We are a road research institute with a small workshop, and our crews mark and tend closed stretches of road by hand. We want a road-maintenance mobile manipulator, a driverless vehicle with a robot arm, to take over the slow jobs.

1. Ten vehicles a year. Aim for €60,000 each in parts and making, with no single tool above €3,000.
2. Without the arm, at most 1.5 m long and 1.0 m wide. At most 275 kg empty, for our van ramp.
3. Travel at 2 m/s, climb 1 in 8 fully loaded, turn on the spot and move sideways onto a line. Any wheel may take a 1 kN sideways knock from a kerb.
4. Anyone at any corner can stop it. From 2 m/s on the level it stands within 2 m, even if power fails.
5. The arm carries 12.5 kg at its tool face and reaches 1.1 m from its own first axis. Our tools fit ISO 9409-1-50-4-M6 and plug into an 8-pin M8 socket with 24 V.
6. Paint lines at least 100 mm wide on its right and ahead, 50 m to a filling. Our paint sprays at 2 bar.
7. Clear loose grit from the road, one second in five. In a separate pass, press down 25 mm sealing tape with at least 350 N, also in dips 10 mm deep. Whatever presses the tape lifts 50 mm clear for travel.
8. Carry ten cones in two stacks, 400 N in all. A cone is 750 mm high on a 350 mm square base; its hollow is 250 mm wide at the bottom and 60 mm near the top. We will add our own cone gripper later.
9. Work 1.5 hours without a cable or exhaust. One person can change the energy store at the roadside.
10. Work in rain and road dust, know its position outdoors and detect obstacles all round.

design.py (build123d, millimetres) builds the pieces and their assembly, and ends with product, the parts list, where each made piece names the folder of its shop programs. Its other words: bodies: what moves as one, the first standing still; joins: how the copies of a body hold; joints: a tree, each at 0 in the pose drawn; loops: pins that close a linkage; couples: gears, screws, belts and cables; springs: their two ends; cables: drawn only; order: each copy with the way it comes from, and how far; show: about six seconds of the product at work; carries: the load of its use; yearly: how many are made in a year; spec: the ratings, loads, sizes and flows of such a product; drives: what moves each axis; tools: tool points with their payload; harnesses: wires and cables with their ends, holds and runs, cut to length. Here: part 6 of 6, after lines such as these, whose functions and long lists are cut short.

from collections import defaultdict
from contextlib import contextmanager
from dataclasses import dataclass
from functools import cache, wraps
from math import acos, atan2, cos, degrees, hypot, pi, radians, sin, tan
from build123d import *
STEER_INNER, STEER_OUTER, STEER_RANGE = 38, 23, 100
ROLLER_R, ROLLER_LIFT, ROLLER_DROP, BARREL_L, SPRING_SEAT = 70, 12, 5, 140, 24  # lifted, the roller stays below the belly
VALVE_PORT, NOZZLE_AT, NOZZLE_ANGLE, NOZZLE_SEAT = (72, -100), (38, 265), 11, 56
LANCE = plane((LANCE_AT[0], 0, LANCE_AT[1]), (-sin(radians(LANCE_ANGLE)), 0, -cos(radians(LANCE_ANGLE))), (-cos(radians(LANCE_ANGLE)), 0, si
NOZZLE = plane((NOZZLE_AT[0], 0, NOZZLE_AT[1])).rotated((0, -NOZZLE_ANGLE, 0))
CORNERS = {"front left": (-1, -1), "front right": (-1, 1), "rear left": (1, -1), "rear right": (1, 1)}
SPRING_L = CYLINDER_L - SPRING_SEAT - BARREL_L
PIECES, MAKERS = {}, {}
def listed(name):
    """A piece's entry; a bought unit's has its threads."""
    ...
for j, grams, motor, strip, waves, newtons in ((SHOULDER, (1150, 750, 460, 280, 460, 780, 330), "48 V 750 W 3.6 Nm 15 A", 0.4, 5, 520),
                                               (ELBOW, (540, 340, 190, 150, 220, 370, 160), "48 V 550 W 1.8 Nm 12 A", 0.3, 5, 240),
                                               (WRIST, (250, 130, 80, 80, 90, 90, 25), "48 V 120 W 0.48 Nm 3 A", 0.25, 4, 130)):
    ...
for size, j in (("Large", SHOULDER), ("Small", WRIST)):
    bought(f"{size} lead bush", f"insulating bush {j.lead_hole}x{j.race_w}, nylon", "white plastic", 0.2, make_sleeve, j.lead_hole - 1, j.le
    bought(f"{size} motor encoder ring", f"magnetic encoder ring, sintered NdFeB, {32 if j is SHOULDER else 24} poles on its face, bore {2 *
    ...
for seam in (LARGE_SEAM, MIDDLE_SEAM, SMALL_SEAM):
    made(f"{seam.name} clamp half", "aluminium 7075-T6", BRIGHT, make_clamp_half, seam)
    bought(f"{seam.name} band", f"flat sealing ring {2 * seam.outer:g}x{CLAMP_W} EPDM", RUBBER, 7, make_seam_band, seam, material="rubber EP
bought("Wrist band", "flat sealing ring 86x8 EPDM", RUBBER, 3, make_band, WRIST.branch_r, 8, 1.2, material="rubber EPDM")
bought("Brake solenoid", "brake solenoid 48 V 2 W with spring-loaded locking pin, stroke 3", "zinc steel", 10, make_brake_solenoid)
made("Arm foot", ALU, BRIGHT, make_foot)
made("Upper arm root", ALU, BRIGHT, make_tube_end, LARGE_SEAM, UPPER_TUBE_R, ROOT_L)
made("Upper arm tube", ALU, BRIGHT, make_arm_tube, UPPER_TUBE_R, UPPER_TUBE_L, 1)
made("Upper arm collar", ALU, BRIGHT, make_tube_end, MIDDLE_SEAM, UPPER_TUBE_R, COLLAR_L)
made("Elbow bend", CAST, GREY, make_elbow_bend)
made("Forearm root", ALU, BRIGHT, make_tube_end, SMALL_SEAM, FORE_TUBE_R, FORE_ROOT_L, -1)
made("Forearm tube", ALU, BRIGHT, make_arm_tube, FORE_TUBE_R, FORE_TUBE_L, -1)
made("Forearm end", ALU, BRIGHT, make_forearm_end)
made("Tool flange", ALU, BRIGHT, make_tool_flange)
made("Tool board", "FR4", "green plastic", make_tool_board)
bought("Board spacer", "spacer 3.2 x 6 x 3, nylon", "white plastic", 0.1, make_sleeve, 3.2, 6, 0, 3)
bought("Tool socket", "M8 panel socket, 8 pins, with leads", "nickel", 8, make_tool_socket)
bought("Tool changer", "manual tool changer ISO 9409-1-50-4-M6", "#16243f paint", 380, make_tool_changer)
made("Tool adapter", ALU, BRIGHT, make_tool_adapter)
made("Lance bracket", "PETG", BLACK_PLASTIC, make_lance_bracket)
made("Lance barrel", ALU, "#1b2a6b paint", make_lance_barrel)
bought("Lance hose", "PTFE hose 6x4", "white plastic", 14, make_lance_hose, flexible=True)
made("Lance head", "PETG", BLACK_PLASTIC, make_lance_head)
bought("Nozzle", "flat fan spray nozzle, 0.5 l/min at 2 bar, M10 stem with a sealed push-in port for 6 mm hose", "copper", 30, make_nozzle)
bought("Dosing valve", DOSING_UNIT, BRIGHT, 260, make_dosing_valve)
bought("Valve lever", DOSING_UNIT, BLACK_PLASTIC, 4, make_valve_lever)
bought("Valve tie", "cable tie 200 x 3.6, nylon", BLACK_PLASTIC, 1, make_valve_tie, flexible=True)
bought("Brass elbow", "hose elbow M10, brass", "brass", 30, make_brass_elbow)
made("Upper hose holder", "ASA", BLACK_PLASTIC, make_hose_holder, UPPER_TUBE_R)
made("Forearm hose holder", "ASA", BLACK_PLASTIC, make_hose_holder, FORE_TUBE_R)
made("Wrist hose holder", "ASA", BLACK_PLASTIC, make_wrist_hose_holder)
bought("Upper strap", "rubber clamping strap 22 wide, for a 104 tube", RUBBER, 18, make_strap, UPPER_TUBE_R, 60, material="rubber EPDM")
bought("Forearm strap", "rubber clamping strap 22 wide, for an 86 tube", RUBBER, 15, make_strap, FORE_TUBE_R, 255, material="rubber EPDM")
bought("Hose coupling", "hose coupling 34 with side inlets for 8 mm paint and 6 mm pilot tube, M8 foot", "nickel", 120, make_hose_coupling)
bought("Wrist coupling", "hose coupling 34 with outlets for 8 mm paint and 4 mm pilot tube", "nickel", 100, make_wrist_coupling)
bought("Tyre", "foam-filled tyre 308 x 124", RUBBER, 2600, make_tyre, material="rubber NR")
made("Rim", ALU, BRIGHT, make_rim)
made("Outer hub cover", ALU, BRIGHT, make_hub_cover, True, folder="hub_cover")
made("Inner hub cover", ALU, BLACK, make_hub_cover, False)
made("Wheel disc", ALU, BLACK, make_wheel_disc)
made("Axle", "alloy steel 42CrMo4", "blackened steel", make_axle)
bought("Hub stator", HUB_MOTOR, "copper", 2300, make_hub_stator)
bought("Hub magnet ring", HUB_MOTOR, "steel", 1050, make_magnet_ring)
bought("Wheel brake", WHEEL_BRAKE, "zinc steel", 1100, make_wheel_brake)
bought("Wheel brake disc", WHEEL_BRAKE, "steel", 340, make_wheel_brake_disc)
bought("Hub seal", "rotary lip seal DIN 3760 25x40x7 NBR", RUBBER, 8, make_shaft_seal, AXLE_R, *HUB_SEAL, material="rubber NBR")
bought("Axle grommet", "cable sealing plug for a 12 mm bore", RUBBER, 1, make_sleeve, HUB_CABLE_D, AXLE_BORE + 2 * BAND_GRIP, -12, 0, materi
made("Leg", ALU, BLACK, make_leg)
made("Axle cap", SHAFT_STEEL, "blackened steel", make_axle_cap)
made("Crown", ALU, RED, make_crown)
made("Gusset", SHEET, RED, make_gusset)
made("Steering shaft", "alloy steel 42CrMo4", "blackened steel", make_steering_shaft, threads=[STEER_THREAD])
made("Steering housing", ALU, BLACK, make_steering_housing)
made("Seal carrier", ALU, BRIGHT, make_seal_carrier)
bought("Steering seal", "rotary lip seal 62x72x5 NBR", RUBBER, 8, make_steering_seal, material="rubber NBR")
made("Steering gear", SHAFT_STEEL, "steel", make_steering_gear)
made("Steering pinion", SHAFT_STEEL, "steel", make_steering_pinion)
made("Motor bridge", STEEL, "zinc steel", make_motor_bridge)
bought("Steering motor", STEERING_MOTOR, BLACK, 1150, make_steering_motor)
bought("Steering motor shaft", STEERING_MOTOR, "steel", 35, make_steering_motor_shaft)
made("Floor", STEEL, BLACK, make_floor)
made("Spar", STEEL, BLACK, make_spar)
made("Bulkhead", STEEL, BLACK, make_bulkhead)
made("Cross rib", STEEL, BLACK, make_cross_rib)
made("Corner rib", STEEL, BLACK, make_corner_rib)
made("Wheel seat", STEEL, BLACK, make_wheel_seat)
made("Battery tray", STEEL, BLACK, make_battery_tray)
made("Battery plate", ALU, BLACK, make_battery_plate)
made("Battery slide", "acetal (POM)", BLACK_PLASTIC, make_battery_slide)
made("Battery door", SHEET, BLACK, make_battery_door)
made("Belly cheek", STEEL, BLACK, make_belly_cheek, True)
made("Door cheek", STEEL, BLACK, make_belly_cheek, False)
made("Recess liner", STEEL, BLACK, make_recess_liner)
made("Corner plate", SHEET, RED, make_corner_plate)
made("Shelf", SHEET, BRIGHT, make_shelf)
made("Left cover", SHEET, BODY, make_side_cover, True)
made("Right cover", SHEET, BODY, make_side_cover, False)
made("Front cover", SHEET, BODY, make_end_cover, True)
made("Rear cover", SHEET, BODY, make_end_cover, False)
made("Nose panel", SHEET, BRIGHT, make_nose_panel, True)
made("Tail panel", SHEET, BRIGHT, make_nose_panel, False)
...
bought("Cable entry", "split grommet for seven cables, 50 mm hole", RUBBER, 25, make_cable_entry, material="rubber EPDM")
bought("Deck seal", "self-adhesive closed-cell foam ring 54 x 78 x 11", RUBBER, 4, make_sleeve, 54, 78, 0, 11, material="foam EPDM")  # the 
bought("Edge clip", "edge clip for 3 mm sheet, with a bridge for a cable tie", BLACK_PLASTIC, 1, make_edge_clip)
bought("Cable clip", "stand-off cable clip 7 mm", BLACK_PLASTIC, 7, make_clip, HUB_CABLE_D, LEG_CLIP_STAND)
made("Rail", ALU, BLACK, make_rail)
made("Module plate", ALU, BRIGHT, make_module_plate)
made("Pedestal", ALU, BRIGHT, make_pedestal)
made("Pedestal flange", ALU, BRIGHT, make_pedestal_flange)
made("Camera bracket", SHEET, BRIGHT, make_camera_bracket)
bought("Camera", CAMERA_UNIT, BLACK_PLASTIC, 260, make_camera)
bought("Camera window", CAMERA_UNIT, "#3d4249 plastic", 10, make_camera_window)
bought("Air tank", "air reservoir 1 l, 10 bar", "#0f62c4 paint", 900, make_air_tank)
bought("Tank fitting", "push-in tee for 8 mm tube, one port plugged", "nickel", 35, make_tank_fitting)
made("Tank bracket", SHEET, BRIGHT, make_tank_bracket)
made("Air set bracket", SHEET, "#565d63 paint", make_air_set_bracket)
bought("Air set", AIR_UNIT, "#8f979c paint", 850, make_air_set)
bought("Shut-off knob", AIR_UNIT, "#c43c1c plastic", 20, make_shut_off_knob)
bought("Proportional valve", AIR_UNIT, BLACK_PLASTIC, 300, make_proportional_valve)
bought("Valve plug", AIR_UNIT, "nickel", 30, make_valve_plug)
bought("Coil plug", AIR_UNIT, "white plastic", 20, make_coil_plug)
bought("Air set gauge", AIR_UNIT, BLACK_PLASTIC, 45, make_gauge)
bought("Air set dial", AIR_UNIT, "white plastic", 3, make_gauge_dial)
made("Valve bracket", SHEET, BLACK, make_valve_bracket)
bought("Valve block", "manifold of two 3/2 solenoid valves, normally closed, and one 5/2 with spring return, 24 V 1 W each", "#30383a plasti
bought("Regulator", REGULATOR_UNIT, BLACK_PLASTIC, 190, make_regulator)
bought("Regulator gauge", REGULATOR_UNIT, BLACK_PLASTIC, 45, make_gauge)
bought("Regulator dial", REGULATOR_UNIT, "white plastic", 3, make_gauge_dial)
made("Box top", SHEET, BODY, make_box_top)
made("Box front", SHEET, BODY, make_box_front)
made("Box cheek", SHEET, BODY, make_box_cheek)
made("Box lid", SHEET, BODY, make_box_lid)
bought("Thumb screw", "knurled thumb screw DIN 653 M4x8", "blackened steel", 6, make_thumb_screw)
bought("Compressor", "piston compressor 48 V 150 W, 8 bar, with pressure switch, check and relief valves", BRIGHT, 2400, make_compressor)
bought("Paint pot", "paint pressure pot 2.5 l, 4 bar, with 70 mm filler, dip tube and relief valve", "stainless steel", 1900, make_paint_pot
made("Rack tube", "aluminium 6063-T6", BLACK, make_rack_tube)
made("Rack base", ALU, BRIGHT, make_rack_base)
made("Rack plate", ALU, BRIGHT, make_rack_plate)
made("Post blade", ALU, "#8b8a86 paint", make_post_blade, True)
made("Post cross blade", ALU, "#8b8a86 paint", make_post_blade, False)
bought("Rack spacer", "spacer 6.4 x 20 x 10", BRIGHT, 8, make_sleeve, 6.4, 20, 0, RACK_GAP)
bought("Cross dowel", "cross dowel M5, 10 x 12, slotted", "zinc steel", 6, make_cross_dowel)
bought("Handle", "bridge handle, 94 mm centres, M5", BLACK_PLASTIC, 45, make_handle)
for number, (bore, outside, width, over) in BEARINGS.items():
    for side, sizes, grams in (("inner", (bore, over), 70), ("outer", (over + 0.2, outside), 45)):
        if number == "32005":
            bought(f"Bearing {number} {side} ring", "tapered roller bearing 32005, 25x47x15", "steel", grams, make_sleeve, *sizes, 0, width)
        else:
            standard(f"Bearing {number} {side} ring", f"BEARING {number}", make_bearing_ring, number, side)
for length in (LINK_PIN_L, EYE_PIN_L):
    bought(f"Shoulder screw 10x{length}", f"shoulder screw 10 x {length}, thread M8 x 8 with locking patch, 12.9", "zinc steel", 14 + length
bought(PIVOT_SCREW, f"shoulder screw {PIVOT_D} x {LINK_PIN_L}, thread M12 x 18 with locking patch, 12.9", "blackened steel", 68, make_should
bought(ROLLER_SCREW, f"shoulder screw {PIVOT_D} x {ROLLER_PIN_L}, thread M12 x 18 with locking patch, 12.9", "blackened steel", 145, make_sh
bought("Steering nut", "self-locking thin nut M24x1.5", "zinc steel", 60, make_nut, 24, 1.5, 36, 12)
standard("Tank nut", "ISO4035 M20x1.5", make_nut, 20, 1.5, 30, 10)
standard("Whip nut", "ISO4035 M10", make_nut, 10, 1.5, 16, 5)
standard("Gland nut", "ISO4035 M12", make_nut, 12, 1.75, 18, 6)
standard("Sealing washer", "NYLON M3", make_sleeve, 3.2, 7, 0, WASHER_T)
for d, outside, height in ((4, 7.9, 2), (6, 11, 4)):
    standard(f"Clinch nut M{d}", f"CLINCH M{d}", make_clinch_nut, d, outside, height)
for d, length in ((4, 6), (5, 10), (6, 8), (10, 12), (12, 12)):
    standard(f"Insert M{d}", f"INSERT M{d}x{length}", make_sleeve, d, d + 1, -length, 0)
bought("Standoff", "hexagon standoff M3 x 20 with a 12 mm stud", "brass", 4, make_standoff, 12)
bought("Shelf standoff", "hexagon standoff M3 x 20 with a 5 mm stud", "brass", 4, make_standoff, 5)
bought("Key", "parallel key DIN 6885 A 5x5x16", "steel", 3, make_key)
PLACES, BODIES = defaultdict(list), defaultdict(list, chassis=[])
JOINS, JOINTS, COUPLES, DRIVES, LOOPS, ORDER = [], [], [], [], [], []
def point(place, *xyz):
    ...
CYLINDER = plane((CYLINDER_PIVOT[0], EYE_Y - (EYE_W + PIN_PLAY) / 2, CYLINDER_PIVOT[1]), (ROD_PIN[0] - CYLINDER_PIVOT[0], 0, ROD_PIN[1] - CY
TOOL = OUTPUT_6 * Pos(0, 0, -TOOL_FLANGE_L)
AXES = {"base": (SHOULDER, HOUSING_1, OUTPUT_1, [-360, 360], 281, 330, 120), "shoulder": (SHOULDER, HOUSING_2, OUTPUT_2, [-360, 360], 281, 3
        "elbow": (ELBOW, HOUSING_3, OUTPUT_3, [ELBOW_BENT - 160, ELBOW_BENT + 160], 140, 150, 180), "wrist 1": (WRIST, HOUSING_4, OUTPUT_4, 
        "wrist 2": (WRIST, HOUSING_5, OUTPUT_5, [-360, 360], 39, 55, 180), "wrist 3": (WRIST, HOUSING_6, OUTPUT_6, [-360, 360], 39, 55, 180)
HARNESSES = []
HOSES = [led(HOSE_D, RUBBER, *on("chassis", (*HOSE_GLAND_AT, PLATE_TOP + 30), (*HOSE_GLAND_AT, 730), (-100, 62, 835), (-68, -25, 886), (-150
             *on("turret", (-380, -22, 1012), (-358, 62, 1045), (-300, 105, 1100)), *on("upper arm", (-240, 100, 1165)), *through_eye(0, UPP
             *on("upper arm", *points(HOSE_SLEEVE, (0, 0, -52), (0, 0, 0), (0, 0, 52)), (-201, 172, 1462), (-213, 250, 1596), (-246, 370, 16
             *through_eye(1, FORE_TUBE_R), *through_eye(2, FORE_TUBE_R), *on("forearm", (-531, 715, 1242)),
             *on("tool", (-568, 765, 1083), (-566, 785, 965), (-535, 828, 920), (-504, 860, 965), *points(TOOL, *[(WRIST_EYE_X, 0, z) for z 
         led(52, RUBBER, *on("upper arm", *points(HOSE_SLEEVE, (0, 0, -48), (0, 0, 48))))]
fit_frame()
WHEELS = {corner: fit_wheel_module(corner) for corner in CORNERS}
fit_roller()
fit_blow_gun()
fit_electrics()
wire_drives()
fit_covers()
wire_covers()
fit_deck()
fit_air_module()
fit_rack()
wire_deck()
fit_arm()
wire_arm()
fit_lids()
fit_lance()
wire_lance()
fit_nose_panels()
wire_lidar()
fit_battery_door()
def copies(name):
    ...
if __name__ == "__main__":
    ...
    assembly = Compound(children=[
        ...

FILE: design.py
        *copies("Steering motor"),  # Steering motor
        *copies("Steering motor shaft"),  # Steering motor shaft
        *copies("Cap screw M5x10"),  # Cap screw M5x10
        *copies("Steering pinion"),  # Steering pinion
        *copies("Set screw M5x5"),  # Set screw M5x5
        *copies("Cap screw M4x8"),  # Cap screw M4x8
        *copies("Roller carrier"),  # Roller carrier
        *copies("Pivot washer"),  # Pivot washer
        *copies("Roller"),  # Roller
        *copies("Shoulder screw 16x60"),  # Shoulder screw 16x60
        *copies("Upper link"),  # Upper link
        *copies("Pivot bush"),  # Pivot bush
        *copies("Link bush"),  # Link bush
        *copies("Thrust washer"),  # Thrust washer
        *copies("Shoulder screw 10x12"),  # Shoulder screw 10x12
        *copies("Lower link"),  # Lower link
        *copies("Shoulder screw 16x12"),  # Shoulder screw 16x12
        *copies("Cylinder barrel"),  # Cylinder barrel
        *copies("Cylinder rod"),  # Cylinder rod
        *copies("Roller spring"),  # Roller spring
        *copies("Rod eye"),  # Rod eye
        *copies("Shoulder screw 10x30"),  # Shoulder screw 10x30
        *copies("Button screw M8x10"),  # Button screw M8x10
        *copies("Button screw M5x8"),  # Button screw M5x8
        *copies("Gun plate"),  # Gun plate
        *copies("Blow gun"),  # Blow gun
        *copies("Priority valve"),  # Priority valve
        *copies("Button screw M5x12"),  # Button screw M5x12
        *copies("Hose clip"),  # Hose clip
        *copies("Button screw M5x10"),  # Button screw M5x10
        *copies("Battery slide"),  # Battery slide
        *copies("Button screw M6x20"),  # Button screw M6x20
        *copies("Shelf"),  # Shelf
        *copies("Arm controller"),  # Arm controller
        *copies("Computer"),  # Computer
        *copies("Wheel drive"),  # Wheel drive
        *copies("Shelf standoff"),  # Shelf standoff
        *copies("Power board"),  # Power board
        *copies("Compressor"),  # Compressor
        *copies("Battery plate"),  # Battery plate
        *copies("Battery"),  # Battery
        *copies("Countersunk screw M6x16"),  # Countersunk screw M6x16
        *copies("Button screw M5x16"),  # Button screw M5x16
        *copies("Edge clip"),  # Edge clip
        *copies("Front cover"),  # Front cover
        *copies("Stop collar"),  # Stop collar
        *copies("Stop button"),  # Stop button
        *copies("Stop contacts"),  # Stop contacts
        *copies("Short seam cord"),  # Short seam cord
        *copies("Long seam cord"),  # Long seam cord
        *copies("Light strip"),  # Light strip
        *copies("Scanner bracket"),  # Scanner bracket
        *copies("Scanner"),  # Scanner
        *copies("Scanner hood"),  # Scanner hood
        *copies("Button screw M4x10"),  # Button screw M4x10
        *copies("Whip"),  # Whip
        *copies("Whip nut"),  # Whip nut
        *copies("Outrigger"),  # Outrigger
        *copies("Outrigger backing"),  # Outrigger backing
        *copies("Cover grommet"),  # Cover grommet
        *copies("Aerial"),  # Aerial
        *copies("Charging block"),  # Charging block
        *copies("Charging contact"),  # Charging contact
        *copies("Rear cover"),  # Rear cover
        *copies("Main switch handle"),  # Main switch handle
        *copies("Main switch"),  # Main switch
        *copies("Left cover"),  # Left cover
        *copies("Hatch gasket"),  # Hatch gasket
        *copies("Hatch"),  # Hatch
        *copies("Mast bracket"),  # Mast bracket
        *copies("Insert M5"),  # Insert M5
        *copies("Insert M6"),  # Insert M6
        *copies("Mast backing"),  # Mast backing
        *copies("Mast"),  # Mast
        *copies("Set screw M6x10"),  # Set screw M6x10
        *copies("Satellite antenna"),  # Satellite antenna
        *copies("Right cover"),  # Right cover
        *copies("Deck"),  # Deck
        *copies("Deck gasket"),  # Deck gasket
        *copies("Countersunk screw M4x16"),  # Countersunk screw M4x16
        *copies("Deck grommet"),  # Deck grommet
        *copies("Deck seal"),  # Deck seal
        *copies("Rail"),  # Rail
        *copies("Module plate"),  # Module plate
        *copies("Pedestal"),  # Pedestal
        *copies("Pedestal flange"),  # Pedestal flange
        *copies("Cap screw M8x25"),  # Cap screw M8x25
        *copies("Hose coupling"),  # Hose coupling
        *copies("Paint pot"),  # Paint pot
        *copies("Box top"),  # Box top
        *copies("Box front"),  # Box front
        *copies("Box cheek"),  # Box cheek
        *copies("Box lid"),  # Box lid
        *copies("Thumb screw"),  # Thumb screw
        *copies("Camera"),  # Camera
        *copies("Camera window"),  # Camera window
        *copies("Camera bracket"),  # Camera bracket
        *copies("Air set bracket"),  # Air set bracket
        *copies("Air set"),  # Air set
        *copies("Shut-off knob"),  # Shut-off knob
        *copies("Proportional valve"),  # Proportional valve
        *copies("Valve plug"),  # Valve plug
        *copies("Coil plug"),  # Coil plug
        *copies("Air set gauge"),  # Air set gauge
        *copies("Air set dial"),  # Air set dial
        *copies("Valve bracket"),  # Valve bracket
        *copies("Valve block"),  # Valve block
        *copies("Regulator"),  # Regulator
        *copies("Regulator gauge"),  # Regulator gauge
        *copies("Regulator dial"),  # Regulator dial
        *copies("Air tank"),  # Air tank
        *copies("Tank bracket"),  # Tank bracket
        *copies("Tank nut"),  # Tank nut
        *copies("Tank fitting"),  # Tank fitting
        *copies("Rack tube"),  # Rack tube
        *copies("Rack base"),  # Rack base
        *copies("Countersunk screw M6x45"),  # Countersunk screw M6x45
        *copies("Puck antenna"),  # Puck antenna
        *copies("Rack spacer"),  # Rack spacer
        *copies("Rack plate"),  # Rack plate
        *copies("Post blade"),  # Post blade
        *copies("Post cross blade"),  # Post cross blade
        *copies("Cross dowel"),  # Cross dowel
        *copies("Handle"),  # Handle
        *copies("Countersunk screw M5x30"),  # Countersunk screw M5x30
        *copies("Countersunk screw M5x20"),  # Countersunk screw M5x20
        *copies("Button screw M6x30"),  # Button screw M6x30
        *copies("Cable entry"),  # Cable entry
        *copies("Dowel 8x20"),  # Dowel 8x20
        *copies("Arm foot"),  # Arm foot
        *copies("Dowel 3x8"),  # Dowel 3x8
        *copies("Shoulder housing"),  # Shoulder housing
        *copies("Shoulder motor case"),  # Shoulder motor case
        *copies("Shoulder stator"),  # Shoulder stator
        *copies("Shoulder motor shaft"),  # Shoulder motor shaft
        *copies("Large tube bush"),  # Large tube bush
        *copies("Shoulder rotor"),  # Shoulder rotor
        *copies("Bearing 6805 inner ring"),  # Bearing 6805 inner ring
        *copies("Bearing 6805 outer ring"),  # Bearing 6805 outer ring
        *copies("Shoulder bearing plate"),  # Shoulder bearing plate
        *copies("Large wave washer"),  # Large wave washer
        *copies("Large lead bush"),  # Large lead bush
        *copies("Brake solenoid"),  # Brake solenoid
        *copies("Standoff"),  # Standoff
        *copies("Large circlip"),  # Large circlip
        *copies("Shoulder brake spring"),  # Shoulder brake spring
        *copies("Large friction washer"),  # Large friction washer
        *copies("Shoulder brake star"),  # Shoulder brake star
        *copies("Large motor encoder ring"),  # Large motor encoder ring
        *copies("Shoulder shaft spacer"),  # Shoulder shaft spacer
        *copies("Shoulder wave generator"),  # Shoulder wave generator
        *copies("Shoulder circular spline"),  # Shoulder circular spline
        *copies("Shoulder output bearing inner ring"),  # Shoulder output bearing inner ring
        *copies("Shoulder output bearing outer ring"),  # Shoulder output bearing outer ring
        *copies("Shoulder flexspline"),  # Shoulder flexspline
        *copies("Cap screw M5x40"),  # Cap screw M5x40
        *copies("Shoulder seal"),  # Shoulder seal
        *copies("Shoulder output flange"),  # Shoulder output flange
        *copies("Shoulder cable tube"),  # Shoulder cable tube
        *copies("Shoulder board"),  # Shoulder board
        *copies("Large encoder hub"),  # Large encoder hub
        *copies("Large output encoder ring"),  # Large output encoder ring
        *copies("Set screw M3x4"),  # Set screw M3x4
        *copies("Shoulder wire bridge"),  # Shoulder wire bridge
        *copies("Button screw M3x25"),  # Button screw M3x25
        *copies("Shoulder clamp half"),  # Shoulder clamp half
        *copies("Cap screw M4x12"),  # Cap screw M4x12
        *copies("Shoulder band"),  # Shoulder band
        *copies("Upper arm root"),  # Upper arm root
        *copies("Upper arm tube"),  # Upper arm tube
        *copies("Upper arm collar"),  # Upper arm collar
        *copies("Dowel 4x6"),  # Dowel 4x6
        *copies("Elbow housing"),  # Elbow housing
        *copies("Elbow motor case"),  # Elbow motor case
        *copies("Elbow stator"),  # Elbow stator
        *copies("Elbow motor shaft"),  # Elbow motor shaft
        *copies("Elbow rotor"),  # Elbow rotor
        *copies("Elbow bearing plate"),  # Elbow bearing plate
        *copies("Elbow brake spring"),  # Elbow brake spring
        *copies("Elbow brake star"),  # Elbow brake star
        *copies("Elbow shaft spacer"),  # Elbow shaft spacer
        *copies("Elbow wave generator"),  # Elbow wave generator
        *copies("Elbow circular spline"),  # Elbow circular spline
        *copies("Elbow output bearing inner ring"),  # Elbow output bearing inner ring
        *copies("Elbow output bearing outer ring"),  # Elbow output bearing outer ring
        *copies("Elbow flexspline"),  # Elbow flexspline
        *copies("Cap screw M4x35"),  # Cap screw M4x35
        *copies("Elbow seal"),  # Elbow seal
        *copies("Elbow output flange"),  # Elbow output flange
        *copies("Elbow cable tube"),  # Elbow cable tube
        *copies("Cap screw M4x16"),  # Cap screw M4x16
        *copies("Elbow board"),  # Elbow board
        *copies("Elbow wire bridge"),  # Elbow wire bridge
        *copies("Elbow clamp half"),  # Elbow clamp half
        *copies("Cap screw M3x12"),  # Cap screw M3x12
        *copies("Elbow band"),  # Elbow band
        *copies("Elbow bend"),  # Elbow bend
        *copies("Forearm root"),  # Forearm root
        *copies("Forearm tube"),  # Forearm tube
        *copies("Forearm end"),  # Forearm end
        *copies("Forearm clamp half"),  # Forearm clamp half
        *copies("Forearm band"),  # Forearm band
        *copies("Wrist housing"),  # Wrist housing
        *copies("Wrist motor case"),  # Wrist motor case
        *copies("Wrist stator"),  # Wrist stator
        *copies("Wrist motor shaft"),  # Wrist motor shaft
        *copies("Small tube bush"),  # Small tube bush
        *copies("Wrist rotor"),  # Wrist rotor
        *copies("Bearing 6803 inner ring"),  # Bearing 6803 inner ring
        *copies("Bearing 6803 outer ring"),  # Bearing 6803 outer ring
        *copies("Wrist bearing plate"),  # Wrist bearing plate
        *copies("Small wave washer"),  # Small wave washer
        *copies("Small lead bush"),  # Small lead bush
        *copies("Small circlip"),  # Small circlip
        *copies("Wrist brake spring"),  # Wrist brake spring
        *copies("Small friction washer"),  # Small friction washer
        *copies("Wrist brake star"),  # Wrist brake star
        *copies("Small motor encoder ring"),  # Small motor encoder ring
        *copies("Wrist shaft spacer"),  # Wrist shaft spacer
        *copies("Wrist wave generator"),  # Wrist wave generator
        *copies("Wrist circular spline"),  # Wrist circular spline
        *copies("Wrist output bearing inner ring"),  # Wrist output bearing inner ring
        *copies("Wrist output bearing outer ring"),  # Wrist output bearing outer ring
        *copies("Wrist flexspline"),  # Wrist flexspline
        *copies("Cap screw M3x30"),  # Cap screw M3x30
        *copies("Wrist seal"),  # Wrist seal
        *copies("Wrist output flange"),  # Wrist output flange
        *copies("Wrist cable tube"),  # Wrist cable tube
        *copies("Cap screw M3x14"),  # Cap screw M3x14
        *copies("Wrist board"),  # Wrist board
        *copies("Small encoder hub"),  # Small encoder hub
        *copies("Small output encoder ring"),  # Small output encoder ring
        *copies("Wrist wire bridge"),  # Wrist wire bridge
        *copies("Countersunk screw M3x10"),  # Countersunk screw M3x10
        *copies("Wrist band"),  # Wrist band
        *copies("Tool flange"),  # Tool flange
        *copies("Board spacer"),  # Board spacer
        *copies("Tool board"),  # Tool board
        *copies("Button screw M3x10"),  # Button screw M3x10
        *copies("Tool socket"),  # Tool socket
        *copies("Shoulder lid gasket"),  # Shoulder lid gasket
        *copies("Shoulder lid"),  # Shoulder lid
        *copies("Sealing washer"),  # Sealing washer
        *copies("Elbow lid gasket"),  # Elbow lid gasket
        *copies("Elbow lid"),  # Elbow lid
        *copies("Wrist lid gasket"),  # Wrist lid gasket
        *copies("Wrist lid"),  # Wrist lid
        *copies("Dowel 6x12"),  # Dowel 6x12
        *copies("Tool changer"),  # Tool changer
        *copies("Cap screw M6x16"),  # Cap screw M6x16
        *copies("Wrist hose holder"),  # Wrist hose holder
        *copies("Wrist coupling"),  # Wrist coupling
        *copies("Tool adapter"),  # Tool adapter
        *copies("Lance bracket"),  # Lance bracket
        *copies("Insert M12"),  # Insert M12
        *copies("Lance barrel"),  # Lance barrel
        *copies("Lance head"),  # Lance head
        *copies("Insert M10"),  # Insert M10
        *copies("Button screw M3x8"),  # Button screw M3x8
        *copies("Lance hose"),  # Lance hose
        *copies("Nozzle"),  # Nozzle
        *copies("Dosing valve"),  # Dosing valve
        *copies("Brass elbow"),  # Brass elbow
        *copies("Valve lever"),  # Valve lever
        *copies("Valve tie"),  # Valve tie
        *copies("Cap screw M5x25"),  # Cap screw M5x25
        *copies("Upper hose holder"),  # Upper hose holder
        *copies("Upper strap"),  # Upper strap
        *copies("Forearm hose holder"),  # Forearm hose holder
        *copies("Forearm strap"),  # Forearm strap
        *copies("Panel gasket"),  # Panel gasket
        *copies("Lidar wedge"),  # Lidar wedge
        *copies("Insert M4"),  # Insert M4
        *copies("Lidar"),  # Lidar
        *copies("Lidar dome"),  # Lidar dome
        *copies("Lidar plug"),  # Lidar plug
        *copies("Nose panel"),  # Nose panel
        *copies("Panel gland"),  # Panel gland
        *copies("Gland nut"),  # Gland nut
        *copies("Tail panel"),  # Tail panel
        *copies("Door gasket"),  # Door gasket
        *copies("Battery door"),  # Battery door
        *copies("Button screw M4x12"),  # Button screw M4x12
    ])

product = {
    "name": "Road-maintenance mobile manipulator",
    "yearly": 10,
    "pieces": {name: listed(name) if __name__ == "__main__" else PIECES[name] for name in PLACES},
    "bodies": BODIES, "joins": JOINS, "joints": JOINTS, "couples": COUPLES, "loops": LOOPS, "drives": DRIVES, "order": ORDER,
    "springs": [{"copy": "Roller spring-1", "from": ["barrel", point(CYLINDER, 0, 0, BARREL_L)], "to": ["rod", point(CYLINDER, 0, 0, BARREL_L + SPRING_L)]}],
    "harnesses": HARNESSES, "cables": HOSES,
    "tools": [{"on": "Tool flange-1", "at": TOOL.position, "payload_kg": 12.5}],  # the flange's rating; changer and lance use 2 kg of it, but count on top here
    "carries": [{"on": ["Rack plate-1"], "newtons": 400}],  # two stacks of five cones
    "show": [{"move": {"base": 55, "shoulder": -28, "elbow": 12, "wrist 1": -16, "roller lift": ROLLER_LIFT,
                       **{f"{corner} steering": sx * (STEER_INNER if sy < 0 else STEER_OUTER) for corner, (sx, sy) in CORNERS.items()}}, "seconds": 1.5},
             {"move": {"shoulder": -50, "elbow": 34, "wrist 1": -16, "wrist 3": 40, "roller lift": 0, **{f"{corner} wheel": 180 for corner in CORNERS}}, "seconds": 1.3},
             {"move": {"base": 90, "wrist 2": 25, "wrist 3": -40, **{f"{corner} wheel": 360 for corner in CORNERS}}, "seconds": 1.7},
             {"move": {**{axis: 0 for axis in AXES}, **{f"{corner} steering": 0 for corner in CORNERS}}, "seconds": 2}],
    # The mass is an estimate: base 140 kg, arm 33.3 kg, and 42 kg of rack, pedestal, air set, controller and lance.
    "spec": {"grams": 215000, "volts": 48, "mates": [["Tool flange-1", "PCD 50"], ["Arm foot-1", "PCD 170"]],
             "flows": [{"of": "paint", "bar": 2, "in": point(TOOL, VALVE_PORT[0], 0, VALVE_PORT[1] - 14), "out": point(TOOL * LANCE.location * NOZZLE.location, 0, 0, NOZZLE_SEAT + 36), "bore": 3}]},
}
